Dear design office,

We are a university team working on mechanical weed control, and we need a small four-wheeled field robot. It has to find its own way between maize rows 750 mm apart, turn at the headland, enter the next row and spray weeds to its left and right. We need one robot this year. Our students will run, repair and rebuild it.

Between the plants it may be 600 mm wide at most, and no taller than 750 mm. It must turn round inside a 1.2 m circle. It needs 50 mm of ground clearance and at least 1.2 m/s on open soil. We would like 25 kg, so that two people can lift it. With its instruments taken off, the chassis should carry 400 N of other equipment.

We supply three 24 V sensors:
- a laser scanner, 102 x 109 x 152 mm, with M5 threads in its sides, plugs on one end and its window centred 33 mm from the other. It must scan 100 to 160 mm above the soil, with 200° of clear view ahead.
- a 3D sensor, 75 x 92 x 125 mm, tilting by 15° by hand.
- a camera, 80 x 85 x 27 mm, tilting by 60° by hand.

It carries half a litre of spray. One charge should last an hour of ordinary row work. At top speed on soft soil, with the sprayer on, it may draw 160 W. It works outdoors and in rain. A button on the robot and a radio signal must each stop it within 0.5 m from full speed while the computer stays on. We want to reach the electronics in the field without tools.

This is a middle-priced machine: spend where it keeps us running, but there is no money for tooling. We assume you have the usual prototype shop with milling, turning, welding and printing, and suppliers for castings, sheet metal, mouldings, profiles, circuit boards and coatings.

Kind regards,
The field robotics team

The designer's answer:

## What the rows and the headland ask for

The hardest demands are the 1.2 m turning circle, the low scan plane and a single robot without tooling. For the loads I take 28 kg of robot plus the 400 N: 275 + 400 = 675 N, or about 170 N a wheel if the load is centred. In a turn the tyres scrub sideways. With an assumed friction of 0.6 that adds 100 N at the ground, 130 mm below the axle.

| Choice | Taken | Rejected, and why |
|---|---|---|
| Turning | Skid steering | Steered front wheels: at 40° the turning radius is 320 / tan 40° = 381 mm, and the outer nozzle's plate sweeps a 1.35 m circle |
| Drive | One gear motor a side, chain to the second wheel | Four motors: 1.9 kg more, and two do not fit end to end across the body |
| Scanner | Head down | Upright: even with the scan at 160 mm its base is 160 - 119 = 41 mm above the soil, before its plugs |
| Frame | Slotted profile with thin panels | Welded frame: students could not move things on it |

## Turning on the spot with two motors

The wheels are 260 x 85 pneumatic tyres on a 320 mm wheelbase and a 385 mm track. Turning on the spot takes 0.6 x 275 x 0.16 / 0.385 x 0.13 = 8.9 N m a side.

Each motor gives 0.18 N m. Through 74:1 at 72% that makes 9.6 N m rated, and the gearhead allows 15 N m. Speed is 7,600 / 74 = 103 rpm, or 1.4 m/s.

A gear motor with its coupling and mount is 198 mm long, and the inner bearing blocks stand 200 mm apart. So the left motor drives the front axle and the right one the rear. The batteries lie low between them.

A 05B chain of 96 links joins two 16-tooth sprockets on each side. At 15 N m it pulls 15 / 0.0205 = 730 N. The bearing blocks slide 3 mm either way in slotted rails to tension it. The coupling is rated at 30 N m, twice the peak.

## What scrubbing asks of the wheel shafts

Each shaft runs in two 6002 bearings 31.5 mm apart, and the wheel's middle is 55 mm outside the outer one. The moment there is 170 x 0.055 + 100 x 0.13 = 22 N m. That puts about 710 N on the inner bearing and 880 N on the outer, before the chain's pull is added.

The weakest section is the 12 mm stub where the hub's keyway begins. 18 N m on 132 mm³ gives 136 MPa, or about 160 MPa together with 15 N m of torque. Normalised C45 yields at about 305 MPa. But when a wheel lifts, two wheels can carry nearly everything, and twice the load gives about 290 MPa before notches. So the shaft isn't shown to be strong enough: fatigue at the keyway and the sharp shoulder has to be worked out before release, with a thicker stub or tempered steel if it fails. At 15 N m the hub key presses on the aluminium hub with 2,500 / (28 x 1.5) = 60 MPa.

## A frame that students can rebuild

Two rails a side, 80 mm apart in height, are clamped between the inner and outer bearing blocks. With 400 N amid the upper rails, each sees 200 x 0.32 / 4 = 16 N m. The profile's outer skins alone have a section modulus of about 440 mm³, so the stress is 36 MPa. The slots let brackets and instruments be moved.

The upper rear cross bar is a closed tube instead, because the overhanging sprayer twists it.

## Seeing the stems, and looking over them

Upside down, the scanner has its plugs on top and its window centred 130 mm above the soil. Two cheeks hold it by its side threads and are cut away at window height. Cheeks and front tyres limit the view at nearly the same angle, about 115° each side. A steel strip guards it from below the scan plane.

The 3D sensor and the camera sit on a mast. A knurled M6 screw with a 24 mm head locks the first over 19° of tilt, where a set screw would need a hex key. Turned by hand to 1 N m, it presses with 1 / (0.2 x 0.006) = 830 N. With an assumed friction of 0.15 on radii of 5.5 and 6 mm that holds 0.15 x 830 x 0.0115 = 1.4 N m, against 0.81 x 9.81 x 0.044 = 0.35 N m from the sensor's weight. Two lock nuts hold the second over 85°.

## Rain out, hands in

Most of the electronics stand on a tray under a lift-off upper box. Two barrel bolts and two thumb screws hold the box. The spine from the mast only rests on a plate at its front end, where a peg locates it, so it lifts off with the box.

Four more thumb screws hold the tray, as the motor controllers and the battery cut-off lie below it and button heads would need a hex key. The computer and the radio receiver stand 1 and 2 mm clear of the screws' 16 mm heads. To lift the tray, students turn off the main switch and pull sixteen plugs, still to be numbered, which slip down through its 27 mm openings.

Both decks end in 14 mm upstands inside the box. The clear cover's slope ends in a drip lip over the box front, and the lid has a lip behind. The floor has four 6 mm drains. A fan draws air through a filtered inlet in the rear and blows it out under a rain hood.

## Materials and processes for one robot

| Pieces | Material | Process, and what it asks |
|---|---|---|
| Frame, mast, gantry, boom | 6063-T6 slotted profile | Sawn, drilled, tapped, rail slots milled: square ends |
| Sprayer bearer | 6063-T6 tube | Sawn, drilled |
| Panels, tray, battery bed, most of the box | 5052-H32, 1.2 mm | Laser, press brake: straight bends |
| Cheeks and their brackets | 5052-H32, 3 mm | Laser; brackets folded |
| Box front, tilt plate | Galvanised DX51D | Laser, flat |
| Guard | S355 strip, 35 x 2.5 mm | Bent, drilled, zinc plated |
| Camera brackets; clamp block | S235 | Laser and folded; milled |
| Bearing blocks, motor mounts | 6061-T6 | Milled; bearing seat bored in one set-up |
| Hubs, guard rod, pivot disc | 6061-T6 | Turned; hub keyways broached |
| Wheel shafts; spacers | C45; stainless 303 | Turned; shaft keyways milled |
| Clear cover | Polycarbonate, 2 mm | Routed, bent hot along straight lines |
| Power and output boards | FR4 | Etched, soldered, varnished |

The main bought parts are the wheels, gear motors, chains, couplings, bearings, seals, batteries, controllers, computers, pump, valve and tank.

## Power, stopping and leads

Two 12 V, 7.2 Ah batteries in series hold 173 Wh. Row work draws about 100 W, or 4.2 A, which I estimate they give for an hour.

The stop button and the radio contact lie in series with a self-holding relay. Opening either one cuts the drives, pump and valves. A resistor across the motor controllers' supply then brakes the robot, and the computer stays on.

Sensor leads run down behind the scanner, enter the front panel through grommets and sag just inside it, so that water drips off ahead of the motor controller. Leads to the upper box end in keyed plugs. Green 6 x 4 mm hoses feed the two nozzles.

## Building and servicing it

1. Build each side with its rails, shafts, chain and gear motor, then join the sides by the bearers and cross bars.
2. Add the floor, batteries, end walls and side panels, and seal the seams.
3. Fit scanner, guard and tray, then lower the upper box.
4. Add cover, mast head, sensors, sprayer and wheels.

With the floor off, the coupling chain opened and four screws out, a gear motor drops out below.

## Check against the brief

| Target | Verdict |
|---|---|
| Width 600 mm | Met: 522 mm over the hose loops, 475 mm over the valve caps |
| Height 750 mm | Met: 650 mm with the camera at its highest |
| 1.2 m turning circle | Met for space: 0.99 m, turning about the middle of the wheels; the torque, 8.9 N m against 9.6 rated, rests on an assumed friction and is to be tested |
| Clearance 50 mm | Met: 65 mm under the guard |
| 1.2 m/s | Met at 24 V: 1.4 m/s at the motor's rated speed; to be tested with nearly empty batteries |
| 25 kg | Missed: wheels with their hubs and shafts 6, sensors on the mast 1.2, the rest 21, about 28 kg. Lithium iron phosphate batteries, about 1 kg each instead of 2.3, would leave 25.4 kg before brakes, if a kind can be had that works in series and bears the drives' peaks of 2 x 10 A; will the team pay for them or accept 28 and the brakes? |
| 400 N carried | Met on the upper rails, 36 MPa against about 170 at yield, but not yet shown for the wheel shafts; missed for turning on the spot on firm soil, which needs 22 N m a side against 15. Does the team need that turn? It would take gear motors with a margin over 22 N m, and shafts, keys, fuses and room reckoned anew |
| Scan height and 200° view | Met: 130 mm and about 230° |
| Tilts of 15° and 60° | Met: 19° and 85°, both by hand |
| Half a litre | Met: 0.51 l to the brim |
| One hour | To be tested with the brakes held open: the lead batteries give about 4.4 A for an hour and row work takes 4.2, so brakes that draw over 0.2 A call for the lithium ones; at a steady 160 W about 36 minutes |
| 160 W | To be tested with the brakes held open; if it draws more, the top speed can come down towards 1.2 m/s |
| Stop in 0.5 m | Unloaded, to be tested; estimate 0.4 m. Missed with the 400 N: about 0.4 x 675 / 275 = 1 m, so the brakes to come must also stop the full load in 0.5 m |
| Rain | To be tested |
| Finding rows, spraying weeds | To be tested with the students' software |
| Electronics without tools | Met: box and tray come off by hand once their leads are unplugged, and the motor controllers on the floor and the battery cut-off on the rear wall then lie open |
| Middle price, no tooling | No piece needs its own mould or die; not costed, so parts and hours are to be priced before release |

I see three weak spots and accept only the last. There is no holding brake, so the robot can creep on a slope, and into someone. Each drive needs a spring-applied brake for the full 675 N; its place has to be worked out, with only 2 mm free behind the motor, and its current shortens the run. There is no suspension, so on rough ground one wheel may lift; the chain keeps the other one on that side driving, but the shafts must first be shown to bear the doubled load. Changing the batteries needs a hex key for the strap screws.

The model that follows has no brakes, lithium batteries or stronger drives yet. Brakes, the shaft sum, the pricing and the team's answers on the mass and the loaded turn hold up its release; lithium batteries can follow only if the team accepts the mass without them and the lead ones last the hour with the brakes.

design.py (build123d, millimetres) builds the pieces and their assembly, and ends with product, the parts list, where each made piece names the folder of its shop programs. Its other words: bodies: what moves as one, the first standing still; joins: how the copies of a body hold; joints: a tree, each at 0 in the pose drawn; after: joints that move first; holds_by: the pair that keeps a setting, or hand, or load; stops: copies that meet at the end of a range; couples: gears, screws, belts and cables; rolls: how it runs on the floor; cables: drawn only; order: each copy with the way it comes from, and how far; show: about six seconds of the product at work; comes_out: pulls right out; along: threaded on before the wire is fixed; carries: the load of its use; yearly: how many are made in a year; spec: the ratings, loads, sizes and flows of such a product; turn: leaves its place by turning; drives: what moves each axis; tools: tool points with their payload. Part 1 of 4:

FILE: design.py
"""Four-wheeled, skid-steered field robot with laser scanner, sensor mast and spray boom.

x points to the robot's left, -y forward, z up; the origin lies on the soil midway between the wheels.
"""
import math

from build123d import *


X, Y, Z = Vector(1, 0, 0), Vector(0, 1, 0), Vector(0, 0, 1)
SIDES = (1, -1)  # left, right
UP = (Align.CENTER, Align.CENTER, Align.MIN)
DOWN = (Align.CENTER, Align.CENTER, Align.MAX)

# Stock and holes
SHEET, CHEEK_T, CHEEK_BEND_R, WASHER_T = 1.2, 3, 4, 1
CLEAR = {3: 3.4, 4: 4.5, 5: 5.5, 6: 6.6}  # ISO 273 medium
PITCH = {3: 0.5, 4: 0.7, 5: 0.8, 6: 1, 8: 1.25, 12: 1}

# Slotted profile 20 x 20, slot 5, core for M5
BAR, SLOT, LIP, SLOT_DEPTH, SLOT_INSIDE, WEB, CORE_D, BAR_R = 20, 5.2, 1.8, 6.35, 12.4, 1.3, 4.2, 1.5
END_TAP, HEAD_BORE = 16, 9
HALF = BAR / 2

# Wheels: 3.00-4 on a two-part rim
TYRE_D, TYRE_W, BEAD_D, RIM_W, RIM_D, RIM_T = 260, 85, 100, 55, 122, 1
TREAD_DEPTH, TREAD_BLOCK, TREAD_AROUND, TREAD_ROWS, TREAD_STEP, SHOULDER_R = 3, 11, 40, 9, 10, 41
RIM_BORE, RIM_BOLT_R, VALVE_ANGLE, VALVE_Z, VALVE_R, VALVE_TOP = 30, 27, 45, 12, 38, 36
AXLE_Z, WHEELBASE, TRACK = TYRE_D / 2, 320, 385

# Lower body and its frame
SIDE, FRONT, REAR, BELLY, DECK = 140, -298, 280, 75, 251
RAIL_X, RAIL_PITCH = 120, 80
LOWER_Z = BELLY + SHEET + HALF
UPPER_Z = LOWER_Z + RAIL_PITCH
TOP_Z = DECK - SHEET - HALF
FRONT_BAR, REAR_BAR, MID_Y = FRONT + SHEET + HALF, REAR - SHEET - HALF, (FRONT + REAR) / 2
SIDE_FLANGE, BELLY_FLANGE, END_PANEL_W = 33, 14, 212
SEAM = SIDE - SIDE_FLANGE - END_PANEL_W / 2
FRONT_DECK, REAR_DECK, UPSTAND = 80, 36, 14  # each deck ends in an upstand inside the upper box
FLOOR_W = 2 * (SIDE - BELLY_FLANGE - 1)  # it drops out between the belly flanges
FLOOR_SCREWS_Y, REAR_SCREW_X, DRAIN_D, DRAINS = (-220, 0, 220), 80, 6, (98, 260)

# Wheel drive; stations along an axle count from the robot's middle plane
SHAFT_D, STUB_D, DRIVE_STUB_D, COLLAR_D, FIT = 15, 12, 14, 19, 0.02
BEARING_D, BEARING_W, BEARING_RING_D = 32, 9, 20.4  # 6002-2RS, clearance C3
BEARING_SEAT_D, JOURNAL_D = BEARING_D + 0.01, SHAFT_D + 0.01  # H7 and k5: the outer ring slides in, the inner one is pressed on
SEAL_D, SEAL_W = 26, 7  # DIN 3760
INNER_BLOCK_T, OUTER_BLOCK_T, BLOCK_LIP, BOSS_D, BOSS_H, END_PLAY = 10, 6, 1.5, 40, 15, 0.3
BLOCK_EAR, BLOCK_EAR_W, BLOCK_R, BLOCK_HEAD_BORE, BLOCK_HEAD_DEPTH, LEAD_IN = 37, 16, 4, 10, 3.5, 0.4
BLOCK_SCREWS = (UPPER_Z - AXLE_Z, LOWER_Z - AXLE_Z)
DOWEL_D, DOWEL_L, DOWEL_R, DOWEL_OUT = 5, 40, 29, 5  # pressed through the inner block down to a stop, so that they stand out by 5
DOWEL_TIGHT, DOWEL_FREE = DOWEL_D - FIT, DOWEL_D + FIT
CHAIN_TAKE_UP, KEY_HOLE, GASKET_D, GASKET_T = 3, 10, 56, 4
INNER_BLOCK_AT, OUTER_BLOCK_AT = RAIL_X - HALF - INNER_BLOCK_T, RAIL_X + HALF
INNER_BEARING_AT, SPROCKET_AT, SPROCKET_L, SPACER_L = INNER_BLOCK_AT + BLOCK_LIP, 115, 16, 2
OUTER_BEARING_AT = SPROCKET_AT + SPROCKET_L + SPACER_L
OUTER_SEAT_DEPTH = OUTER_BEARING_AT + BEARING_W + END_PLAY - OUTER_BLOCK_AT
HUB_AT, HUB_L, HUB_BORE_L, HUB_RECESS_D, HUB_FLANGE_D, HUB_FLANGE_T, HUB_NECK_D = 160, 52, 40, 22, 66, 8, 26
HUB_FACE = TRACK / 2 - RIM_T - HUB_AT
SHAFT_END, SHAFT_THREAD, SHAFT_TAP, HUB_WASHER_T, HUB_LEAD_IN = HUB_AT + HUB_BORE_L - 1, 5, 16, 2, 0.3
COUPLING_AT, COUPLING_HUB_D, COUPLING_HUB, COUPLING_GAP, COUPLING_TEETH = 64, 25, 16, 3, 14  # 05B-2
DRIVE_END = COUPLING_AT + COUPLING_HUB + COUPLING_GAP
KEYS = {"Coupling key": (DRIVE_END + COUPLING_HUB / 2, 5, 14, DRIVE_STUB_D, 3), "Sprocket key": (124, 5, 12, SHAFT_D, 3),
        "Hub key": (179, 4, 32, STUB_D, 2.5)}  # DIN 6885: middle, width, length, shaft, seat depth
KEYWAYS = {STUB_D: (4, 7.8), DRIVE_STUB_D: (5, 9.3), SHAFT_D: (5, 9.8)}  # in a hub of that bore: width, and reach from the axis
CHAIN_PITCH, TEETH, ROLLER_D, TOOTH_W, SPROCKET_HUB_D = 8, 16, 5, 2.8, 28  # 05B-1
CHAIN_LINKS = 2 * WHEELBASE // CHAIN_PITCH + TEETH
CHAIN_R = CHAIN_PITCH / 2 / math.sin(math.pi / TEETH)
GEAR_AT, GEAR_D, GEAR_L, GEAR_PILOT_D, GEAR_BOLT_R, MOTOR_D, MOTOR_L, ENCODER_L = 57, 42, 70, 28, 17.5, 40, 71, 14
MOUNT_H, MOUNT_W, MOUNT_CHANNEL, MOUNT_WALL, MOUNT_HOLE, MOUNT_PILOT = 36, 70, 46, 4, 20, 2.2
MOUNT_SCREW_X, MOUNT_SLOT_DEPTH = 10, DOWEL_OUT + 0.5
MOUNT_L = INNER_BLOCK_AT - GEAR_AT
MOTOR_RPM, MOTOR_NM, GEAR_RATIO, GEAR_EFFICIENCY, GEAR_PEAK_NM = 7600, 0.18, 74, 0.72, 15

# Batteries
BATTERY_L, BATTERY_W, BATTERY_H, BATTERY_GAP, TERMINAL_X, TERMINAL_Y = 151, 65, 94, 0.4, 22, 61.5  # 12 V 7.2 Ah block, blades 14 from one end
BATTERY_Z, BEARER_Y = LOWER_Z + HALF + SHEET, 28
STRAP_W, STRAP_FOOT, STRAP_SCREW_X = BAR - 2 * SHEET, 18, 76
BED_W, BED_LIP_W, BED_LIP, BED_WINDOW = 168, 80, 14, (100, 34)
FOAM_L, FOAM_W, FOAM_T, FOAM_SQUEEZE = 120, 15, 4, 1.2
STRAP_H = BATTERY_H + FOAM_T - FOAM_SQUEEZE

# Scanner, cheeks and guard; cheek sizes count forward from the front panel and up from the belly
SCANNER_W, SCANNER_H, SCANNER_BACK, SCANNER_BASE, SCANNER_CASE, SCANNER_CAP = 102, 152, 58, 12, 101, 15
SCANNER_Y, SCANNER_TOP = -385, 249
SCANNER_SOCKETS = ((-24, 38), (33, 42))
CHEEK_OUTLINE = ((-11, 9), (-11, 203), (-22, 203), (-100, 177), (-100, 73), (-62, 73), (-62, 31), (-159, 31), (-159, 15), (-62, 9))
CHEEK_SCREWS, CHEEK_BOLT, CHEEK_SPARES, CHEEK_SLOT, ROD_HOLE = ((-85, 88), (-35, 88)), (-19, 20), ((-73, 111), (-35, 111)), (-28, 48), (-151, 23)
BRACKET_H, BRACKET_DEPTH, BRACKET_ARM, BRACKET_ARM_H, BRACKET_END_X = 103, 48, 119, 22, 106
BRACKET_SCREWS_X, BRACKET_SPARE_X, GUARD_SCREWS_X = (70, 84), 98, (80, 96)
BRACKET_X = SCANNER_W / 2 + CHEEK_T
ROD_D, ROD_TAP, NUT_H = 12, 15, 4.7
ROD_L = SCANNER_W - 2 * NUT_H
GUARD_H, GUARD_T, GUARD_Z = 35, 2.5, 65
GUARD_PATH, GUARD_RADII = ((68, 0), (122, 0), (85, -153), (0, -212)), (7.5, 16, 120)  # middle of the strip, from a tab's end to the nose

# Upper box
BOX_FRONT, BOX_REAR, BOX_TOP = -224, 250, 378
BOX_H, BOX_L, BOX_MID = BOX_TOP - DECK, BOX_REAR - BOX_FRONT - 2 * SHEET, (BOX_FRONT + BOX_REAR) / 2
BOX_X, BOX_LOW_SCREW, BOX_SIDE_SCREWS_Y, BOX_FOOT_W, BOX_RELIEF = SIDE - SHEET - HALF, 11, (-44, 93), 23, 8
BOX_POSTS_Y = (BOX_FRONT + SHEET + HALF, BOX_REAR - SHEET - HALF)
BOX_FLANGE, BOX_FLANGE_W, BOX_FLANGE_SCREW_X, THUMB_SCREW_L, VENT_OPENING = 28, 200, 70, 8, 70
PEG_HOLE, BOX_LIFT = 9.5, 120  # the heads of three screws locate the box, which lifts off when its bolts are drawn and its thumb screws out
LATCH_X, LATCH_Z, LATCH_L, LATCH_T, LATCH_HOLES, LATCH_STRAP = 97, 278, 42, 1.2, (14.5, 15), 8
BOLT_D, BOLT_OUT, BOLT_TIP, BOLT_TAIL, BOLT_KNOB_D = 6, 7.5, 41, 24, 4
BOLT_TRAVEL, BOLT_TURN, LATCH_PEAK = LATCH_L - 2 * LATCH_STRAP - BOLT_KNOB_D, 90, 22
KEEPER_W, KEEPER_L, KEEPER_H, KEEPER_Y, KEEPER_SCREW = 132, 50, 33, BOX_FRONT - 0.7, (52, -252)
ENTRY_X, ENTRY_Z, ENTRY_D, ENTRY_PASS_R, ENTRY_PASS_D, SMALL_ENTRY_D = 22, 203, 32, 7.5, 5.6, 14  # behind the scanner
ENTRY_PASSES = [*[(-ENTRY_PASS_R * math.sin(a), ENTRY_PASS_R * math.cos(a), ENTRY_PASS_D) for a in map(math.radians, (0, 120, 240))], (0, 0, 3.1)]
LID_FRONT, LID_UPSTAND, LID_UPSTAND_W, LID_LIP, LID_ENTRY, REAR_ENTRY = 118.5, 10, 210, 18, (16, 166), (84, 130)

# Clear cover, fan and rain hood
COVER_T, COVER_H, COVER_TOP_W, COVER_FRONT, COVER_REAR, COVER_SIDE_ANGLE, COVER_FRONT_ANGLE = 2, 54, 180, -131, 118, 63, 29
COVER_SCREW_Y, DRIP_LIP, DRIP_GAP, BEAD = 23, 4, 0.5, 4
FAN, FAN_H, FAN_HOLES, FAN_BORE, FAN_Y = 120, 10, 105, 114, -57
HOOD_L, HOOD_H, HOOD_SKIRT, HOOD_SCREW_DOWN, HOOD_SCREW_PITCH = 130, 75, 56, 45, 106
PAD_W, PAD_L, PAD_Y = 36, 45, -26

# Mast, gantry and what they carry
POST_X, MAST_Z, CROSSBAR_L, GANTRY_Y = 68, 512, 400, 132
MAST_TOP = MAST_Z + HALF
BEACON_X, BEACON_D, BEACON_H, BEACON_BASE, BEACON_SCREW, BEACON_BACK, BEACON_LIFT = 141, 75, 45, 10, 25, 8, 10
BEACON_THREADS = [(s * BEACON_SCREW, -BEACON_BACK) for s in SIDES]
TIES_X = (-22, 16, 36)
SPINE_GAP, REST_W, REST_L, REST_T, REST_SCREW_X, SPINE_PEG_Y = 1, 26, 46, 3, 7, FRONT_BAR + 24
TILT_Z, TILT_DOWN, TILT_RANGE = 445, 28, (-4, 15)
SENSOR_W, SENSOR_L, SENSOR_H, SENSOR_RISE, SENSOR_FINS = 75, 92, 118, 7, 8
SENSOR_FRONT, SENSOR_BOTTOM, SENSOR_STUDS, SENSOR_SOCKETS = -90, -49, ((-35, -21), (-35, 22)), ((-9, -24), (22, -24))
CLAMP_T, CLAMP_FRONT, CLAMP_BACK, CLAMP_H, CLAMP_SCREW, CLAMP_R = 12, 17, 15, 36, 11, 3
PIVOT_D, PIVOT_T, PIVOT_EDGE_R, PIVOT_STUB_D, PIVOT_STUB_L, PIVOT_GROOVE_D, PIVOT_GROOVE_W, PIVOT_BOLT_R = 48, 7, 4, 12, 11.5, 11, 6.4, 17
TILT_T, TILT_SPACER, TILT_SCREW_L, WASHER_PLATE_T = 2, 5, 20, 3
TILT_OUTLINE = ((-33, 65), (-18, 60), (14, 26), (27, 8), (27, -12), (12, -36), (8, -58), (-60, -41))
TILT_SPARES = ((-24, 53, 4.5), (-24, 36, 6.6), (-33, 24, 4.5), (-40, -20, 6.6), (-48, -35, 4.5), (-30, -40, 3.4), (-22, -45, 3.4), (-2, -48, 4.5), (2, -34, 3.4),
               (-6, 35, 3.4))
TILT_X = POST_X - HALF - CLAMP_T - PIVOT_T - TILT_T
SENSOR_X = TILT_X - TILT_SPACER - SENSOR_W / 2
CAMERA_Z, CAMERA_DOWN, CAMERA_RANGE = 567, 55, (-10, 75)
CAMERA_W, CAMERA_H, CAMERA_T, CAMERA_FRONT, CAMERA_BOTTOM, CAMERA_SCREW_X = 80, 85, 27, -5, 11, 25
CRADLE_T, CRADLE_L, CRADLE_TIP = 2, 24, (20, -9)
ANGLE_T, ANGLE_W, ANGLE_H, ANGLE_END_X, ANGLE_SCREW_X, ANGLE_HOLE_PITCH = 2.5, 16, 84, 110, 90, 20
ANGLE_X = CAMERA_W / 2 + CRADLE_T
EARTH_X, EARTH_Z, EARTH_D = 32, 38, 5.5
STOP_Y, STOP_HOLE, STOP_PLATE_W, STOP_PLATE_T, STOP_SCREW_X, STOP_TRAVEL = 172, 22.3, 46, 3, 14, 5

# Sprayer
BOOM_L, BOOM_Z, BOOM_SPARES = 470, 459, (91, 166)
SPRAYER_W, SPRAYER_Y, SPRAYER_WIRE_HOLE = 104, 370, (-8, 431)
SPRAYER_L, SPRAYER_RIB, SPRAYER_BOTTOM, ARM_X, TUBE_WALL, VALVE_PORT_X = 66, 14, 150, 35, 3, 12
SPRAYER_TOP, BOOM_Y = BOOM_Z - HALF, SPRAYER_Y + SHEET + HALF
SPRAYER_POST_L = SPRAYER_TOP - SHEET - UPPER_Z + HALF
NOZZLE_X, NOZZLE_BACK, NOZZLE_PLATE_T = 225, 44, 5

# Tray and electronics
TRAY_W, TRAY_FRONT, TRAY_REAR, TRAY_TONGUE, TRAY_SCREW_Y, TRAY_ENTRY_D = 256, -200, 224, (230, 242), 170, 32
TRAY_WINDOWS = ((0, MID_Y, 170, 158), (28, -150, 110, 56))  # the batteries lift out through the first
TRAY_ENTRIES = {"network": (-84, -176), "sensors": (82, 100), "outputs": (82, 150), "battery": (-40, 204)}
TRAY_Z = DECK + SHEET
CLINCH_HOLE, STANDOFF_D, STANDOFF_L, BOARD_T, BOARD_HOLE, BOARD_MARGIN, HEADER_H = 5.4, 4.2, 10, 1.6, 3.2, 4.5, 10
BOARDS = {"Power board": (140, 96, -14, 124), "Output board": (100, 60, 56, 208)}  # length, width, place
HEADERS = {  # where each lead's keyed plug goes in, from above
    "Power board": {"Battery": (-47.5, 38), "Left drive": (-32, -42), "Right drive": (-53.5, -42), "Start": (12, 40), "Stop": (27, 40), "Radio": (47, 40),
                    "Run": (30, -22.5), "12 V": (24, -40), "5 V": (42, -40), "Scanner": (58, -22), "3D sensor": (58, -6), "Camera": (54, 10)},
    "Output board": {"Supply": (-26, -23), "Signals": (12, -24), "Run": (42, 4),
                     **{name: (14 * k - 28, 23.5) for k, name in enumerate(("Blue beacon", "Amber beacon", "Pump", "Right valve", "Left valve"))}},
}
UNIT_TAP = 8


def seat(point, way, along=None):
    """A place at point whose z points along way."""
    return Location(Plane(origin=point, z_dir=way, x_dir=along))


def four(x, y):
    return [(a * x, b * y) for a in SIDES for b in SIDES]


def two(x, y):
    return [(x, y), (-x, -y)]


def ring(radius, count, start=0):
    return [(radius * math.cos(a), radius * math.sin(a)) for a in (math.radians(start + 360 * k / count) for k in range(count))]


# Bought units that are screwed to a sheet from behind: length, width, height, M4 threads in the base, places
UNITS = {
    "Motor controller": (115, 76, 24, four(50, 30), [Pos(0, y, BELLY + SHEET) * Rot(0, 0, turn) for y, turn in ((-232, 0), (214, 180))]),
    "Computer": (170, 120, 50, four(72, 40), [Pos(26, -150, TRAY_Z)]),
    "Network switch": (100, 26, 42, two(38, 0), [seat((-101, -26, TRAY_Z), Z, Y)]),
    "Board computer": (90, 26, 60, two(35, 0), [seat((-101, 80, TRAY_Z), Z, Y)]),
    "Converter 12 V": (74, 28, 56, two(28, 0), [seat((101, -46, TRAY_Z), Z, Y)]),
    "Converter 5 V": (44, 20, 40, two(14, 0), [seat((101, 30, TRAY_Z), Z, Y)]),
    "Radio stop receiver": (40, 44, 20, two(-12.5, 13.5), [seat((SIDE - SHEET, 200, 277.5), -X, -Y)]),
    "Inertial unit": (58, 40, 22, two(22, 13), [seat((SHEET - SIDE, -100, 334), X, Y)]),  # far from motors, fan and battery leads
    "Start button": (40, 26, 22, two(15, 0), [seat((-85, BOX_REAR - SHEET, 335), -Y, X)]),
    "Air inlet": (92, 92, 12, four(40, 40), [seat((0, BOX_REAR, 312), Y, -X)]),
    "Main switch": (56, 40, 34, two(21, 0), [seat((-78, REAR - SHEET, 197), -Y, X)]),
    "Main fuse holder": (44, 24, 34, two(16, 0), [seat((-78, REAR - SHEET, 230), -Y, X)]),
    "Charging socket": (44, 28, 26, two(16, 0), [seat((78, REAR - SHEET, 197), -Y, X)]),
    "Charging fuse holder": (44, 24, 34, two(16, 0), [seat((78, REAR - SHEET, 230), -Y, X)]),
    "Battery cut-off": (70, 44, 22, two(28, 14), [seat((0, REAR - SHEET, 208), -Y, X)]),
    "Spray tank": (96, 84, 80, four(16, 24), [seat((0, SPRAYER_Y, 220), -Y, X)]),
    "Spray pump": (64, 36, 36, two(22, 9), [seat((0, SPRAYER_Y + SHEET, 290), Y, Z)]),
    "Spray valve": (46, 32, 36, two(14, 0), [seat((0, SPRAYER_Y + SHEET, 364), Y, -X)]),
    "Sprayer button box": (48, 36, 23, two(16, 0), [Pos(0, SPRAYER_Y + 46, SPRAYER_TOP)]),
}
NOSES = {"Main switch": 22, "Main fuse holder": 16, "Charging socket": 18, "Charging fuse holder": 16, "Start button": 16}  # what passes through the sheet
NOSE_L = 10


def unit_screws(*names):
    """The places of these units' screws, under the sheet that carries them."""
    return [at * Pos(x, y, -SHEET) * Rot(180, 0, 0) for name in names for at in UNITS[name][4] for x, y in UNITS[name][3]]


def board_holes(name):
    length, width, _, _ = BOARDS[name]
    middle = two(0, width / 2 - BOARD_MARGIN) if name == "Power board" else []
    return four(length / 2 - BOARD_MARGIN, width / 2 - BOARD_MARGIN) + middle


TRAY_UNITS = ("Computer", "Network switch", "Board computer", "Converter 12 V", "Converter 5 V")
REAR_UNITS = ("Main switch", "Main fuse holder", "Charging socket", "Charging fuse holder", "Battery cut-off")
BOX_UNITS = ("Radio stop receiver", "Inertial unit", "Start button", "Air inlet")
SPRAYER_UNITS = ("Spray tank", "Spray pump", "Spray valve", "Sprayer button box")
STANDOFFS = [(BOARDS[name][2] + x, BOARDS[name][3] + y) for name in BOARDS for x, y in board_holes(name)]

# Bars: length, ends tapped M5, cross holes (place along the bar, the face that takes the head, counterbored)
CROSS_L = 2 * RAIL_X + BAR
BARS = {
    "Lower rail": (REAR_BAR - FRONT_BAR - BAR, SIDES, [(s * BEARER_Y, "X", True) for s in SIDES]),
    "Upper rail": (REAR_BAR - FRONT_BAR - BAR, SIDES, []),
    "Cross bar": (CROSS_L, (), [(s * RAIL_X, "X", False) for s in SIDES]),
    "Mast bearer": (CROSS_L, (), [(s * POST_X, "X", True) for s in SIDES]),
    "Battery bearer": (2 * RAIL_X - BAR, SIDES, []),
    "Mast post": (MAST_Z - HALF - DECK, SIDES, []),
    "Sensor post": (MAST_Z - HALF - DECK, SIDES, [(TILT_Z + s * CLAMP_SCREW - (MAST_Z - HALF + DECK) / 2, "X", False) for s in SIDES]),
    "Crossbar": (CROSSBAR_L, (), [*[(s * POST_X, "X", False) for s in SIDES],
                                  *[(s * BEACON_X + t * BEACON_SCREW, "X", True) for s in SIDES for t in SIDES]]),
    "Spine": (GANTRY_Y - FRONT_BAR - BAR - SPINE_GAP, (1,), []),
    "Box rail": (BOX_L, SIDES, [(GANTRY_Y - BOX_MID, "X", True)]),
    "Box post": (BOX_H - BAR, (-1,), []),
    "Gantry post": (MAST_Z - HALF - BOX_TOP - SHEET, SIDES, []),
    "Gantry bar": (2 * BOX_X + BAR, (), [(0, "Y", True), *[(s * BOX_X, "X", True) for s in SIDES]]),
    "Sprayer arm": (SPRAYER_Y - REAR, SIDES, []),
    "Sprayer post": (SPRAYER_POST_L, (1,), [(HALF - SPRAYER_POST_L / 2, "X", True)]),
    "Boom": (BOOM_L, (), [*[(s * ARM_X, "X", True) for s in SIDES], *[(s * x, "Y", False) for s in SIDES for x in BOOM_SPARES]]),
}
# Slots across the rails, for the screws that clamp each pair of bearing blocks: the axles slide in them to tension the chain
BAR_SLOTS = {name: [s * WHEELBASE / 2 - MID_Y for s in SIDES] for name in ("Lower rail", "Upper rail")}
RAIL_SLOT_L = CLEAR[5] + 2 * CHAIN_TAKE_UP


# ---------------------------------------------------------------- features that many pieces share

def bore(d, points, way, depth):
    """Holes from these points along way."""
    with Locations(*[seat(p, way) for p in points]):
        Cylinder(d / 2, depth, align=UP, mode=Mode.SUBTRACT)


def pierce(d, points, way=Z):
    """Holes through a sheet at these points."""
    with Locations(*[seat(p, way) for p in points]):
        Cylinder(d / 2, 2 * CHEEK_T + 1, mode=Mode.SUBTRACT)


def pierce_for(screws, origin):
    """Clearance holes for M4 screws, in a sheet whose origin lies there."""
    for at in screws:
        pierce(CLEAR[4], [at.position - origin], Plane(at).z_dir)


def pierce_for_units(names, origin):
    """The holes for these units' screws and noses."""
    pierce_for(unit_screws(*names), origin)
    for name in filter(NOSES.get, names):
        at = UNITS[name][4][0]
        pierce(NOSES[name] + 0.5, [at.position - origin], Plane(at).z_dir)


def block(x0, x1, y0, y1, z0, z1, mode=Mode.ADD):
    with Locations(((x0 + x1) / 2, (y0 + y1) / 2, (z0 + z1) / 2)):
        Box(abs(x1 - x0), abs(y1 - y0), abs(z1 - z0), mode=mode)


def turned(*outline, mode=Mode.ADD):
    """A body about z from its half section (radius, height)."""
    with BuildSketch(Plane.XZ) as section:
        Polygon(*outline, align=None)
    revolve(section.sketch, Axis.Z, mode=mode)


def edge(point, out, up):
    """A sheet's edge: x points off the edge, and the sheet lies from z = 0 to its thickness."""
    return Plane(origin=point, x_dir=out, z_dir=up)


def bend_axis(root, thick, angle, radius):
    return Axis(root.from_local_coords((0, 0, thick + radius if angle > 0 else -radius)), root.y_dir * (-1 if angle > 0 else 1))


def leaf_plane(root, thick, angle, radius=None):
    """Where the flat begins again beyond a bend."""
    axis, turn = bend_axis(root, thick, angle, radius or thick), abs(angle)
    return Plane(root.origin.rotate(Axis((0, 0, 0), axis.direction), turn) + axis.position - axis.position.rotate(Axis((0, 0, 0), axis.direction), turn),
                 *(way.rotate(Axis((0, 0, 0), axis.direction), turn) for way in (root.x_dir, root.z_dir)))


def flange(root, width, leaf, angle=90, thick=SHEET, radius=None):
    """A bend on that edge and the leaf beyond it: a length, or the corners of its outline. Gives the leaf's plane."""
    with BuildSketch(Plane(root.origin + root.z_dir * thick / 2, root.y_dir, root.x_dir)) as section:
        Rectangle(width, thick)
    revolve(section.sketch, bend_axis(root, thick, angle, radius or thick), abs(angle))
    plane = leaf_plane(root, thick, angle, radius)
    corners = leaf if isinstance(leaf, list) else [(leaf, -width / 2), (leaf, width / 2)]
    with BuildSketch(plane) as outline:
        Polygon((0, -width / 2), *corners, (0, width / 2), align=None)
    extrude(outline.sketch, thick, dir=plane.z_dir)
    return plane


def leaf_end(leaf, length):
    """The far edge of a leaf, for a further bend."""
    return leaf.shift_origin(leaf.from_local_coords((length, 0)))


def strip(points, radii, thick):
    """The section of a strip whose middle runs through these points, bent with these radii."""
    with BuildLine(mode=Mode.PRIVATE) as middle:
        at = Vector(points[0])
        for before, corner, after, radius in zip(points, points[1:], points[2:], radii):
            a, b = (Vector(before) - Vector(corner)).normalized(), (Vector(after) - Vector(corner)).normalized()
            reach = radius / math.tan(math.radians(a.get_angle(b)) / 2)
            Line(at, Vector(corner) + a * reach)
            TangentArc(Vector(corner) + a * reach, at := Vector(corner) + b * reach, tangent=-a)
        Line(at, points[-1])
    path = middle.wire()
    left, right = (path.offset_2d(thick / 2, side=side, closed=False) for side in (Side.LEFT, Side.RIGHT))
    ends = [Edge.make_line(left @ t, min((right @ 0, right @ 1), key=lambda p: (p - left @ t).length)) for t in (0, 1)]
    return Face(Wire([*left.edges(), *right.edges(), *ends]))


# ---------------------------------------------------------------- frame and mast

def bar_section():
    floor, inside = HALF - SLOT_DEPTH, SLOT_INSIDE / 2
    lean = round(WEB / math.sqrt(2), 2)
    with BuildSketch() as section:
        RectangleRounded(BAR, BAR, BAR_R)
        Circle(CORE_D / 2, mode=Mode.SUBTRACT)
        half_slot = [(HALF, SLOT / 2), (HALF - LIP, SLOT / 2), (HALF - LIP, inside), (inside + lean, inside), (floor, floor - lean)]
        with PolarLocations(0, 4):
            Polygon(*half_slot, *[(x, -y) for x, y in half_slot[::-1]], align=None, mode=Mode.SUBTRACT)
    return section.sketch


def make_bar(name):
    length, tapped, cross_holes = BARS[name]
    with BuildPart() as bar:
        extrude(bar_section(), length / 2, both=True)
        for end in tapped:
            bore(5, [Z * end * length / 2], -end * Z, END_TAP)
        for place, face, counterbored in cross_holes:
            way = X if face == "X" else Y
            bore(CLEAR[5], [Z * place + way * HALF], -way, BAR)
            if counterbored:
                bore(HEAD_BORE, [Z * place + way * HALF], -way, SLOT_DEPTH)
        for place in BAR_SLOTS.get(name, ()):
            with BuildSketch(Plane(Z * place, Z, X)):
                SlotOverall(RAIL_SLOT_L, CLEAR[5])
            extrude(amount=HALF, both=True, mode=Mode.SUBTRACT)
    return bar.part


def make_sprayer_bearer():
    """The upper rear cross bar, a closed tube because the sprayer twists it"""
    with BuildPart() as tube:
        Box(BAR, BAR, CROSS_L)
        Box(BAR - 2 * TUBE_WALL, BAR - 2 * TUBE_WALL, CROSS_L, mode=Mode.SUBTRACT)
        bore(CLEAR[5], [(HALF, 0, s * x) for s in SIDES for x in (RAIL_X, ARM_X)], -X, BAR)
        bore(HEAD_BORE, [(HALF, 0, s * ARM_X) for s in SIDES], -X, TUBE_WALL)
    return tube.part


# ---------------------------------------------------------------- lower body

def side_panel(hand):
    """Origin on the outer face, midway between the axles."""
    bend = 2 * SHEET
    y0, y1, z0, z1 = FRONT + bend, REAR - bend, BELLY - SHEET + bend - AXLE_Z, DECK - bend - AXLE_Z
    inset = RAIL_X - SIDE
    with BuildPart() as panel:
        block(-SHEET, 0, y0, y1, z0, z1)
        flange(edge((0, y0, (z0 + z1) / 2), -Y, -X), z1 - z0, SIDE_FLANGE - bend)
        flange(edge((0, y1, (z0 + z1) / 2), Y, -X), z1 - z0, SIDE_FLANGE - bend)
        flange(edge((0, MID_Y, z1), Z, -X), y1 - y0, SIDE_FLANGE - bend)
        flange(edge((0, MID_Y, z0), -Z, -X), y1 - y0, BELLY_FLANGE - bend)
        pierce(CLEAR[5], [(inset, y, z - AXLE_Z) for y in (FRONT, REAR) for z in (LOWER_Z, UPPER_Z)] + [(inset, FRONT, TOP_Z - AXLE_Z)], Y)
        pierce(CLINCH_HOLE, [(inset, s * TRAY_SCREW_Y, DECK - AXLE_Z) for s in SIDES])
        pierce(PEG_HOLE, [(BOX_X - SIDE, BOX_POSTS_Y[0], DECK - AXLE_Z)])
        with BuildSketch(Plane.YZ):
            with GridLocations(WHEELBASE, 0, 2, 1):
                SlotOverall(BOSS_D + 2 * CHAIN_TAKE_UP, BOSS_D + 2)  # room to tension the chain
            with Locations(*[(hand * WHEELBASE / 2, z) for z in BLOCK_SCREWS]):
                Circle(KEY_HOLE / 2)  # for the key that frees both blocks of the chain shaft
        extrude(amount=-SHEET, mode=Mode.SUBTRACT)
        if hand < 0:
            mirror(about=Plane.YZ, mode=Mode.REPLACE)
    return panel.part


def make_left_panel():
    return side_panel(1)


def make_right_panel():
    return side_panel(-1)


def deck(inward, depth):
    """An end panel's deck and its upstand, which keeps rain from running in under the upper box."""
    flat = depth - 4 * SHEET
    leaf = flange(edge((0, 0, -2 * SHEET), Z, inward), END_PANEL_W, flat)
    flange(leaf_end(leaf, flat), END_PANEL_W, UPSTAND - SHEET, -90)


def make_front_panel():
    """Origin amid the upper front edge."""
    with BuildPart() as panel:
        block(-END_PANEL_W / 2, END_PANEL_W / 2, 0, SHEET, BELLY - DECK, -2 * SHEET)
        deck(Y, FRONT_DECK)
        pierce(CLEAR[5], [(s * x, 0, z - DECK) for s in SIDES for xs, z in ((BRACKET_SCREWS_X, UPPER_Z), (GUARD_SCREWS_X, LOWER_Z)) for x in xs], Y)
        pierce(CLEAR[5], [(s * x, y - FRONT, 0) for s in SIDES for x, y in ((POST_X, FRONT_BAR), KEEPER_SCREW)])
        pierce(ENTRY_D, [(s * ENTRY_X, 0, ENTRY_Z - DECK) for s in SIDES], Y)
    return panel.part


def make_rear_panel():
    """Origin amid the upper rear edge"""
    with BuildPart() as panel:
        block(-END_PANEL_W / 2, END_PANEL_W / 2, -SHEET, 0, BELLY - DECK, -2 * SHEET)
        deck(-Y, REAR_DECK)
        pierce(CLEAR[5], [(s * x, 0, z - DECK) for s in SIDES for x, z in ((REAR_SCREW_X, LOWER_Z), (ARM_X, UPPER_Z))], Y)
        pierce(CLINCH_HOLE, [(s * BOX_FLANGE_SCREW_X, REAR_BAR - REAR, 0) for s in SIDES])
        pierce(SMALL_ENTRY_D, [(REAR_ENTRY[0], 0, REAR_ENTRY[1] - DECK)], Y)
        pierce_for_units(REAR_UNITS, Vector(0, REAR, DECK))
    return panel.part


def make_seam_sealant(depth):
    """Fills the seam between an end panel and a side panel's flanges, up the wall and along the deck. Origin at the upper edge; x points inward."""
    with BuildPart() as sealant:
        section = strip([(SHEET / 2, BELLY + SHEET - DECK), (SHEET / 2, -SHEET / 2), (depth - 2 * SHEET, -SHEET / 2)], [1.5 * SHEET], SHEET)
        extrude(Plane.XZ * section, SEAM / 2, both=True)
    return sealant.part


def make_floor():
    """Origin amid the underside"""
    with BuildPart() as floor:
        with BuildSketch():
            RectangleRounded(FLOOR_W, REAR - FRONT - 2 * SHEET, 2)
        extrude(amount=SHEET)
        pierce(CLEAR[5], [(s * RAIL_X, y, 0) for s in SIDES for y in FLOOR_SCREWS_Y] + [(0, y - MID_Y, 0) for y in (FRONT_BAR, REAR_BAR)])
        pierce(DRAIN_D, four(*DRAINS))
        pierce_for(unit_screws("Motor controller"), Vector(0, MID_Y, BELLY))
    return floor.part


def make_battery_strap():
    """A hat over both batteries, well clear of their terminals. Origin amid its underside"""
    half = BATTERY_W + BATTERY_GAP - SHEET
    with BuildPart() as strap:
        block(-half, half, -STRAP_W / 2, STRAP_W / 2, 0, SHEET)
        for s in SIDES:
            leg_length = STRAP_H - 3 * SHEET
            leg = flange(edge((s * half, 0, 0), s * X, Z), STRAP_W, leg_length, -90)
            flange(leaf_end(leg, leg_length), STRAP_W, STRAP_FOOT - 2 * SHEET)
        pierce(CLEAR[5], [(s * STRAP_SCREW_X, 0, -STRAP_H) for s in SIDES])
    return strap.part


def make_battery_bed():
    """Lies on the bearers under the straps' feet; its lips stop the batteries at both ends. Origin amid the underside"""
    half = BATTERY_L / 2
    with BuildPart() as bed:
        with BuildSketch():
            RectangleRounded(BED_W, 2 * BEARER_Y + BAR, 4)
            Rectangle(BED_LIP_W, 2 * half)
            RectangleRounded(*BED_WINDOW, 6, mode=Mode.SUBTRACT)
        extrude(amount=SHEET)
        for s in SIDES:
            flange(edge((0, s * half, 0), s * Y, Z), BED_LIP_W, BED_LIP - 2 * SHEET)
        pierce(CLEAR[5], four(STRAP_SCREW_X, BEARER_Y))
    return bed.part


def make_tray():
    """Origin on the underside, over the robot's middle"""
    with BuildPart() as tray:
        with BuildSketch():
            for width, rear in ((TRAY_W, TRAY_REAR), TRAY_TONGUE):
                with Locations((0, (TRAY_FRONT + rear) / 2)):
                    RectangleRounded(width, rear - TRAY_FRONT, 6)
            for x, y, w, h in TRAY_WINDOWS:
                with Locations((x, y)):
                    RectangleRounded(w, h, 10, mode=Mode.SUBTRACT)
        extrude(amount=SHEET)
        pierce(CLEAR[4], four(RAIL_X, TRAY_SCREW_Y))
        pierce(STANDOFF_D, STANDOFFS)
        pierce(TRAY_ENTRY_D, TRAY_ENTRIES.values())
        pierce_for(unit_screws(*TRAY_UNITS), Z * DECK)
    return tray.part


def make_board(name):
    length, width, _, _ = BOARDS[name]
    with BuildPart() as board:
        Box(length, width, BOARD_T, align=UP)
        pierce(BOARD_HOLE, board_holes(name))
    return board.part


def make_power_board():
    return make_board("Power board")


def make_output_board():
    return make_board("Output board")


# ---------------------------------------------------------------- wheel drive: z points out along the axle, x up

MOUNT_SCREWS = four(MOUNT_SCREW_X, DOWEL_R)


def block_outline():
    top, bottom = BLOCK_SCREWS[0] + HALF, BLOCK_SCREWS[1] - HALF + 0.5
    half = [(top, HALF), (BLOCK_EAR_W / 2, BLOCK_EAR), (-BLOCK_EAR_W / 2, BLOCK_EAR), (bottom, HALF)]
    with BuildSketch() as outline:
        Polygon(*half, *[(x, -y) for x, y in half[::-1]], align=None)
        fillet(outline.vertices(), BLOCK_R)
    return outline.sketch


def lead_in(d, points, way, size=LEAD_IN):
    """A chamfer at the mouths of these holes, which run along way."""
    with Locations(*[seat(p, way) for p in points]):
        Cone(d / 2 + size, d / 2, size, align=UP, mode=Mode.SUBTRACT)


def make_inner_block():
    """It is the nut of the two screws that come through the outer block and the rails."""
    with BuildPart() as inner:
        extrude(block_outline(), INNER_BLOCK_T)
        turned((0, 0), (SEAL_D / 2, 0), (SEAL_D / 2, BLOCK_LIP), (BEARING_SEAT_D / 2, BLOCK_LIP), (BEARING_SEAT_D / 2, INNER_BLOCK_T - LEAD_IN),
               (BEARING_SEAT_D / 2 + LEAD_IN, INNER_BLOCK_T), (0, INNER_BLOCK_T), mode=Mode.SUBTRACT)
        bore(DOWEL_TIGHT, two(0, DOWEL_R), Z, INNER_BLOCK_T)
        lead_in(DOWEL_TIGHT, [(x, y, INNER_BLOCK_T) for x, y in two(0, DOWEL_R)], -Z)
        bore(4, MOUNT_SCREWS, Z, INNER_BLOCK_T)
        bore(5, [(x, 0) for x in BLOCK_SCREWS], Z, INNER_BLOCK_T)
    return inner.part


def make_outer_block():
    top = OUTER_BLOCK_T + BOSS_H
    with BuildPart() as outer:
        extrude(block_outline(), OUTER_BLOCK_T)
        Cylinder(BOSS_D / 2, top, align=UP)
        turned((0, 0), (BEARING_SEAT_D / 2 + LEAD_IN, 0), (BEARING_SEAT_D / 2, LEAD_IN), (BEARING_SEAT_D / 2, OUTER_SEAT_DEPTH),
               (SEAL_D / 2, OUTER_SEAT_DEPTH), (SEAL_D / 2, top - LEAD_IN), (SEAL_D / 2 + LEAD_IN, top), (0, top), mode=Mode.SUBTRACT)
        bore(DOWEL_FREE, two(0, DOWEL_R), Z, OUTER_BLOCK_T)
        lead_in(DOWEL_FREE, two(0, DOWEL_R), Z)
        bore(CLEAR[5], [(x, 0) for x in BLOCK_SCREWS], Z, OUTER_BLOCK_T)
        bore(BLOCK_HEAD_BORE, [(x, 0, OUTER_BLOCK_T) for x in BLOCK_SCREWS], -Z, BLOCK_HEAD_DEPTH)
    return outer.part


def shaft_outline(driven):
    """Radius and height from the inner end outward; the origin is the collar's face at the sprocket."""
    stub, seat_r, track, collar, lead = (STUB_D - FIT) / 2, JOURNAL_D / 2, (SHAFT_D - FIT) / 2, COLLAR_D / 2, 0.5
    relief = OUTER_BEARING_AT + BEARING_W + 1  # beyond it the bearing slides freely, and the seal runs
    shoulder, drive = DRIVE_END + COUPLING_HUB if driven else INNER_BEARING_AT, (DRIVE_STUB_D - FIT) / 2
    inner = [(drive - lead, DRIVE_END), (drive, DRIVE_END + lead), (drive, shoulder)] if driven else [(seat_r - lead, shoulder)]
    steps = [(seat_r, shoulder + lead), (seat_r, INNER_BEARING_AT + BEARING_W), (collar, INNER_BEARING_AT + BEARING_W), (collar, SPROCKET_AT),
             (seat_r, SPROCKET_AT), (seat_r, relief), (track, relief), (track, HUB_AT - lead), (track - lead, HUB_AT), (stub, HUB_AT), (stub, SHAFT_END - lead),
             (stub - lead, SHAFT_END)]
    return [(r, z - SPROCKET_AT) for r, z in inner + steps]


def wheel_shaft(driven):
    outline = shaft_outline(driven)
    with BuildPart() as shaft:
        turned((0, outline[0][1]), *outline, (0, outline[-1][1]))
        bore(SHAFT_THREAD, [Z * outline[-1][1]], -Z, SHAFT_TAP)
        for middle, width, length, d, depth in list(KEYS.values())[0 if driven else 1:]:
            with BuildSketch(Plane((d / 2 - depth, 0, middle - SPROCKET_AT), Z, X)):
                SlotOverall(length, width)
            extrude(amount=width, mode=Mode.SUBTRACT)
    return shaft.part


def make_drive_shaft():
    return wheel_shaft(True)


def make_chain_shaft():
    return wheel_shaft(False)


def make_shaft_spacer():
    with BuildPart() as spacer:
        Cylinder(COLLAR_D / 2, SPACER_L, align=UP)
        bore(SHAFT_D + 0.1, [(0, 0)], Z, SPACER_L)
    return spacer.part


HUB_OUTLINE = [(HUB_NECK_D / 2 - 0.5, 0), (HUB_NECK_D / 2, 0.5), (HUB_NECK_D / 2, HUB_FACE - HUB_FLANGE_T), (HUB_FLANGE_D / 2, HUB_FACE - HUB_FLANGE_T),
               (HUB_FLANGE_D / 2, HUB_FACE),
               (RIM_BORE / 2 - 0.05, HUB_FACE), (RIM_BORE / 2 - 0.05, HUB_L - 0.5), (RIM_BORE / 2 - 0.55, HUB_L)]


def keyway(d, length):
    width, reach = KEYWAYS[d]
    block(0, reach, -width / 2, width / 2, 0, length, Mode.SUBTRACT)


def make_hub():
    with BuildPart() as hub:
        turned((STUB_D / 2, 0), *HUB_OUTLINE, (HUB_RECESS_D / 2, HUB_L), (HUB_RECESS_D / 2, HUB_BORE_L), (STUB_D / 2, HUB_BORE_L))
        lead_in(STUB_D, [(0, 0)], Z, HUB_LEAD_IN)
        keyway(STUB_D, HUB_BORE_L)
        bore(6, [(x, y, HUB_FACE) for x, y in ring(RIM_BOLT_R, 4)], -Z, HUB_FLANGE_T)
    return hub.part


def make_motor_mount():
    """A channel round the coupling, open above and below; the gearhead's face lies on z = 0.

    It is pushed up against the dowels in two open slots. With the coupling's chain opened and the four screws out, the gear motor drops out below.
    """
    with BuildPart() as mount:
        Box(MOUNT_H, MOUNT_W, MOUNT_L, align=UP)
        block(-MOUNT_H, MOUNT_H, -MOUNT_CHANNEL / 2, MOUNT_CHANNEL / 2, MOUNT_WALL, MOUNT_L, Mode.SUBTRACT)
        bore(MOUNT_HOLE, [(0, 0)], Z, MOUNT_WALL)
        bore(GEAR_PILOT_D, [(0, 0)], Z, MOUNT_PILOT)
        lead_in(GEAR_PILOT_D, [(0, 0)], Z)
        bore(CLEAR[4], ring(GEAR_BOLT_R, 4, 45), Z, MOUNT_WALL)
        bore(CLEAR[4], MOUNT_SCREWS, Z, MOUNT_L)
        with BuildSketch(Plane.XY.offset(MOUNT_L)):
            with Locations(*[(MOUNT_H / 2, s * DOWEL_R) for s in SIDES]):
                SlotCenterToCenter(MOUNT_H, DOWEL_FREE)
        extrude(amount=-MOUNT_SLOT_DEPTH, mode=Mode.SUBTRACT)
    return mount.part


# ---------------------------------------------------------------- scanner cheeks and guard

def make_cheek():
    with BuildPart() as cheek:
        with BuildSketch() as outline:
            Polygon(*CHEEK_OUTLINE, align=None)
            fillet(outline.vertices(), 2)
        extrude(amount=CHEEK_T)
        pierce(CLEAR[5], [*CHEEK_SCREWS, CHEEK_BOLT, *CHEEK_SPARES, ROD_HOLE])
    return cheek.part


def cheek_bracket(hand):
    """Origin where the cheek's outer face meets the front panel, at the belly."""
    bend, low = CHEEK_T + CHEEK_BEND_R, 2
    with BuildPart() as bracket:
        with BuildSketch(Plane.YZ):
            Polygon((-bend, low), (-bend, BRACKET_H), (-BRACKET_DEPTH, BRACKET_H), (-BRACKET_DEPTH, BRACKET_ARM_H + 6), (-BRACKET_ARM, BRACKET_ARM_H),
                    (-BRACKET_ARM, 10), align=None)
            with Locations(CHEEK_SLOT):
                SlotOverall(10, CLEAR[5], rotation=90, mode=Mode.SUBTRACT)
        extrude(amount=CHEEK_T)
        flange(edge((0, -bend, (low + BRACKET_H) / 2), Y, X), BRACKET_H - low, BRACKET_END_X - BRACKET_X - bend, thick=CHEEK_T, radius=CHEEK_BEND_R)
        pierce(CLEAR[5], [(0, *CHEEK_SCREWS[1]), (0, *CHEEK_BOLT)], X)
        pierce(CLEAR[5], [(x - BRACKET_X, 0, z - BELLY) for xs, z in (((*BRACKET_SCREWS_X, BRACKET_SPARE_X), UPPER_Z), (GUARD_SCREWS_X, LOWER_Z)) for x in xs], Y)
        if hand < 0:
            mirror(about=Plane.YZ, mode=Mode.REPLACE)
    return bracket.part


def make_left_cheek_bracket():
    return cheek_bracket(1)


def make_right_cheek_bracket():
    return cheek_bracket(-1)


GUARD_POINTS = [*GUARD_PATH, *[(-x, y) for x, y in GUARD_PATH[-2::-1]]]
GUARD_BENDS = [*GUARD_RADII, *GUARD_RADII[-2::-1]]


def make_guard():
    with BuildPart() as guard:
        extrude(strip(GUARD_POINTS, GUARD_BENDS, GUARD_T), GUARD_H, dir=Z)
        pierce(CLEAR[5], [(s * x, 0, LOWER_Z - GUARD_Z) for s in SIDES for x in GUARD_SCREWS_X], Y)
    return guard.part


def make_guard_rod():
    with BuildPart() as rod:
        Cylinder(ROD_D / 2, ROD_L)
        chamfer(rod.edges().filter_by(GeomType.CIRCLE), 0.5)
        for end in SIDES:
            bore(5, [Z * end * ROD_L / 2], -end * Z, ROD_TAP)
    return rod.part


# ---------------------------------------------------------------- upper box

BOX_CORNER_SCREWS = [(s * BOX_X, z) for s in SIDES for z in (BOX_LOW_SCREW, BOX_H - HALF)]
BOX_SIDE_SCREWS = [*[(y, BOX_H - HALF) for y in (*BOX_POSTS_Y, *BOX_SIDE_SCREWS_Y)], *[(y, BOX_LOW_SCREW) for y in BOX_POSTS_Y]]
LATCH_SCREWS = [(s * LATCH_X + t * LATCH_HOLES[0], LATCH_Z + LATCH_HOLES[1] - DECK) for s in SIDES for t in SIDES]


def box_side(*units):
    """Origin amid the lower edge."""
    with BuildPart() as side:
        block(-BOX_L / 2, BOX_L / 2, 0, BOX_H, 0, SHEET)
        pierce(CLEAR[5], [(y - BOX_MID, z) for y, z in BOX_SIDE_SCREWS])
        for at in unit_screws(*units):
            pierce(CLEAR[4], [(at.position.Y - BOX_MID, at.position.Z - DECK)])
    return side.part


def make_left_box_side():
    return box_side("Radio stop receiver")


def make_right_box_side():
    return box_side("Inertial unit")


def make_box_front():
    with BuildPart() as front:
        with BuildSketch() as outline:
            Rectangle(2 * SIDE, BOX_H, align=(Align.CENTER, Align.MIN))
            Rectangle(2 * (SIDE - BOX_FOOT_W), 2 * BOX_RELIEF, mode=Mode.SUBTRACT)
            fillet(outline.vertices(), 2)
        extrude(amount=SHEET)
        pierce(CLEAR[5], BOX_CORNER_SCREWS)
        pierce(CLINCH_HOLE, LATCH_SCREWS)
    return front.part


def make_box_rear():
    """Origin amid the outer face's lower edge"""
    origin, bend = Vector(0, BOX_REAR, DECK), 2 * SHEET
    with BuildPart() as rear:
        block(-SIDE, SIDE, -SHEET, 0, bend, BOX_H - SHEET)
        flange(edge((0, -SHEET, bend), -Z, Y), BOX_FLANGE_W, BOX_FLANGE - bend)
        pierce(CLEAR[5], [(x, 0, z) for x, z in BOX_CORNER_SCREWS], Y)
        pierce(CLEAR[4], [(s * BOX_FLANGE_SCREW_X, REAR_BAR - BOX_REAR, 0) for s in SIDES])
        pierce_for_units(("Start button", "Air inlet"), origin)
        with BuildSketch(Plane(UNITS["Air inlet"][4][0].position - origin, X, -Y)):
            RectangleRounded(VENT_OPENING, VENT_OPENING, 5)
        extrude(amount=SHEET, mode=Mode.SUBTRACT)
    return rear.part


def make_box_lid():
    """Clamped under the gantry posts. Its upstand lies inside the cover, its lip sheds the rain behind the box. Origin amid the underside's front edge."""
    length = BOX_REAR - SHEET - LID_FRONT
    with BuildPart() as lid:
        block(-SIDE, SIDE, 0, length, 0, SHEET)
        flange(edge((0, 0, 0), -Y, Z), LID_UPSTAND_W, LID_UPSTAND - 2 * SHEET)
        flange(edge((0, length, 0), Y, Z), 2 * SIDE, LID_LIP - 2 * SHEET, -90)
        pierce(CLEAR[5], [(s * BOX_X, GANTRY_Y - LID_FRONT) for s in SIDES])
        pierce(CLEAR[5], [(s * BOX_X, BOX_REAR - LID_FRONT, -HALF) for s in SIDES], Y)
        pierce(SMALL_ENTRY_D, [(LID_ENTRY[0], LID_ENTRY[1] - LID_FRONT)])
    return lid.part


def make_spine_rest():
    """Under the crossbar; the peg at the spine's front end drops into it. Origin on the crossbar's middle plane"""
    with BuildPart() as rest:
        with BuildSketch():
            with Locations((0, REST_L / 2 - HALF)):
                RectangleRounded(REST_W, REST_L, 4)
        extrude(amount=REST_T)
        pierce(CLEAR[5], two(REST_SCREW_X, 0))
        pierce(PEG_HOLE - 0.5, [(0, SPINE_PEG_Y - FRONT_BAR)])
    return rest.part


def make_bolt_keeper():
    """Origin amid the underside's rear edge."""
    bend = 2 * SHEET
    with BuildPart() as keeper:
        block(bend - KEEPER_W / 2, KEEPER_W / 2 - bend, -KEEPER_L, -bend, 0, SHEET)
        flange(edge((0, -bend, 0), Y, Z), KEEPER_W - 2 * bend, KEEPER_H - bend)
        for s in SIDES:
            half = (KEEPER_L - bend) / 2
            corners = [(KEEPER_H, -half), (KEEPER_H, half + bend), (bend, half + bend)]
            flange(edge((s * (KEEPER_W / 2 - bend), -bend - half, 0), s * X, Z), 2 * half, [(u, s * v) for u, v in corners[::s]])
        pierce(BOLT_D + 1, [(s * KEEPER_W / 2, BOX_FRONT - BOLT_OUT - KEEPER_Y, LATCH_Z - DECK) for s in SIDES], X)
        pierce(CLEAR[5], [(s * KEEPER_SCREW[0], KEEPER_SCREW[1] - KEEPER_Y) for s in SIDES])
    return keeper.part

SLOPE = math.radians(COVER_SIDE_ANGLE)
COVER_SIDE_L = (COVER_H - COVER_T - 3 * COVER_T * (1 - math.cos(SLOPE))) / math.sin(SLOPE)
COVER_FOOT_X = COVER_TOP_W / 2 + 3 * COVER_T * math.sin(SLOPE) + COVER_SIDE_L * math.cos(SLOPE)
HOOD_HALF = COVER_TOP_W / 2 + (2 * COVER_T - SHEET) * math.tan(SLOPE / 2) - (HOOD_H - SHEET - COVER_H) / math.tan(SLOPE)  # the skirts lie on the cover's sides
HOOD_EDGES = [edge((s * HOOD_HALF, 0, -SHEET), s * X, Z) for s in SIDES]
HOOD_HOLES = [leaf_plane(root, SHEET, -COVER_SIDE_ANGLE).location * Pos(HOOD_SCREW_DOWN, s * HOOD_SCREW_PITCH / 2) for root in HOOD_EDGES for s in SIDES]
HOOD_ON_COVER = Pos(0, FAN_Y, HOOD_H)
NOSE_SLOPE, COVER_UNDER, COVER_END_X = math.radians(COVER_FRONT_ANGLE), COVER_H - COVER_T, COVER_FOOT_X - 2 * COVER_T - 0.3
COVER_NOSE_L = (COVER_FRONT - BOX_FRONT + DRIP_GAP - COVER_T) / math.cos(NOSE_SLOPE)  # carries the slope over the box's front


def make_cover():
    """Origin on the box's top, over the robot's middle."""
    under, half, middle = COVER_UNDER, (COVER_REAR - COVER_FRONT) / 2, (COVER_REAR + COVER_FRONT) / 2
    wide, nose, wall = COVER_END_X, COVER_FRONT - BOX_FRONT, COVER_UNDER - 2 * COVER_T
    with BuildPart() as cover:
        block(-COVER_TOP_W / 2, COVER_TOP_W / 2, COVER_FRONT, COVER_REAR, under, COVER_H)
        for s in SIDES:
            corners = [(COVER_SIDE_L, -half - nose), (COVER_SIDE_L, half)]
            side = flange(edge((s * COVER_TOP_W / 2, middle, under), s * X, Z), 2 * half, [(u, s * v) for u, v in corners[::s]], -COVER_SIDE_ANGLE, COVER_T)
            flange(side.shift_origin(side.from_local_coords((COVER_SIDE_L, -s * nose / 2))), 2 * half + nose, SIDE - COVER_FOOT_X, COVER_SIDE_ANGLE, COVER_T)
        slope = flange(edge((0, COVER_FRONT, under), -Y, Z), COVER_TOP_W, [(COVER_NOSE_L, -wide), (COVER_NOSE_L, wide)], -COVER_FRONT_ANGLE, COVER_T)
        flange(leaf_end(slope, COVER_NOSE_L), 2 * wide, DRIP_LIP, COVER_FRONT_ANGLE - 90, COVER_T)
        flange(edge((0, COVER_REAR, under), Y, Z), COVER_TOP_W, [(wall, -wide), (wall, wide)], -90, COVER_T)
        pierce(FAN_BORE, [(0, FAN_Y, under)])
        pierce(CLEAR[4], [(x, FAN_Y + y, under) for x, y in four(FAN_HOLES / 2, FAN_HOLES / 2)])
        pierce(CLEAR[6], [(s * BOX_X, COVER_SCREW_Y, 0) for s in SIDES])
        for at in HOOD_HOLES:
            pierce(CLEAR[5], [(HOOD_ON_COVER * at).position], Plane(at).z_dir)
    return cover.part


def bead(*points):
    """A bead of sealant through these points."""
    for a, b in zip(points, points[1:]):
        with Locations(seat(a, Vector(b) - Vector(a))):
            Cylinder(BEAD / 2, (Vector(b) - Vector(a)).length, align=UP)


def make_nose_sealant():
    """Closes both hips of the cover, and the gap between its slope and the box's front. Origin as the cover's."""
    inside = BOX_FRONT + SHEET
    with BuildPart() as sealant:
        block(-BOX_X + HALF, BOX_X - HALF, inside, inside + BEAD - 1, -BEAD / 2, BEAD / 2)
        for s in SIDES:
            bead((s * (COVER_TOP_W / 2 + 0.5), COVER_FRONT + 0.5, COVER_UNDER + 1), (s * (COVER_END_X + 0.5), BOX_FRONT, COVER_T + 0.2))
        add(make_cover(), mode=Mode.SUBTRACT)
    return sealant.part


def make_rear_sealant():
    """Closes both rear corners of the cover, and beds its rear wall and flanges against the lid. Origin as the cover's."""
    y = COVER_REAR + COVER_T / 2
    with BuildPart() as sealant:
        block(-SIDE, SIDE, COVER_REAR, GANTRY_Y - HALF, 0, COVER_T + 1)
        block(-COVER_END_X, COVER_END_X, COVER_REAR, COVER_REAR + 2 * COVER_T + 2, 0, COVER_T + 2)
        for s in SIDES:
            bead((s * (COVER_TOP_W / 2 - 0.3), y, COVER_UNDER + 1.5), (s * (COVER_END_X + 0.3), y, COVER_T + 0.5))
        block(-SIDE, SIDE, LID_FRONT, BOX_REAR, 0, SHEET, Mode.SUBTRACT)
        block(-LID_UPSTAND_W / 2, LID_UPSTAND_W / 2, LID_FRONT - 2 * SHEET, LID_FRONT, 0, LID_UPSTAND, Mode.SUBTRACT)
        add(make_cover(), mode=Mode.SUBTRACT)
    return sealant.part


def make_rain_hood():
    """Origin amid the top."""
    with BuildPart() as hood:
        Box(2 * HOOD_HALF, HOOD_L, SHEET, align=DOWN)
        for root in HOOD_EDGES:
            flange(root, HOOD_L, HOOD_SKIRT, -COVER_SIDE_ANGLE)
        for at in HOOD_HOLES:
            pierce(CLEAR[4], [at.position], Plane(at).z_dir)
    return hood.part


# ---------------------------------------------------------------- sensor brackets: z lies along the pivot, x points back, y up

def tilted(points):
    """Points of the 3D sensor's side, as they lie with the sensor looking down."""
    return [tuple(Vector(p).rotate(Axis.Z, TILT_DOWN))[:2] for p in points]


def make_tilt_plate():
    with BuildPart() as plate:
        with BuildSketch() as outline:
            Polygon(*TILT_OUTLINE, align=None)
            fillet(outline.vertices(), 4)
        extrude(amount=TILT_T)
        pierce(CLEAR[5], tilted(SENSOR_STUDS))
        pierce(CLEAR[4], ring(PIVOT_BOLT_R, 3))
        for x, y, d in TILT_SPARES:
            pierce(d, [(x, y)])
    return plate.part
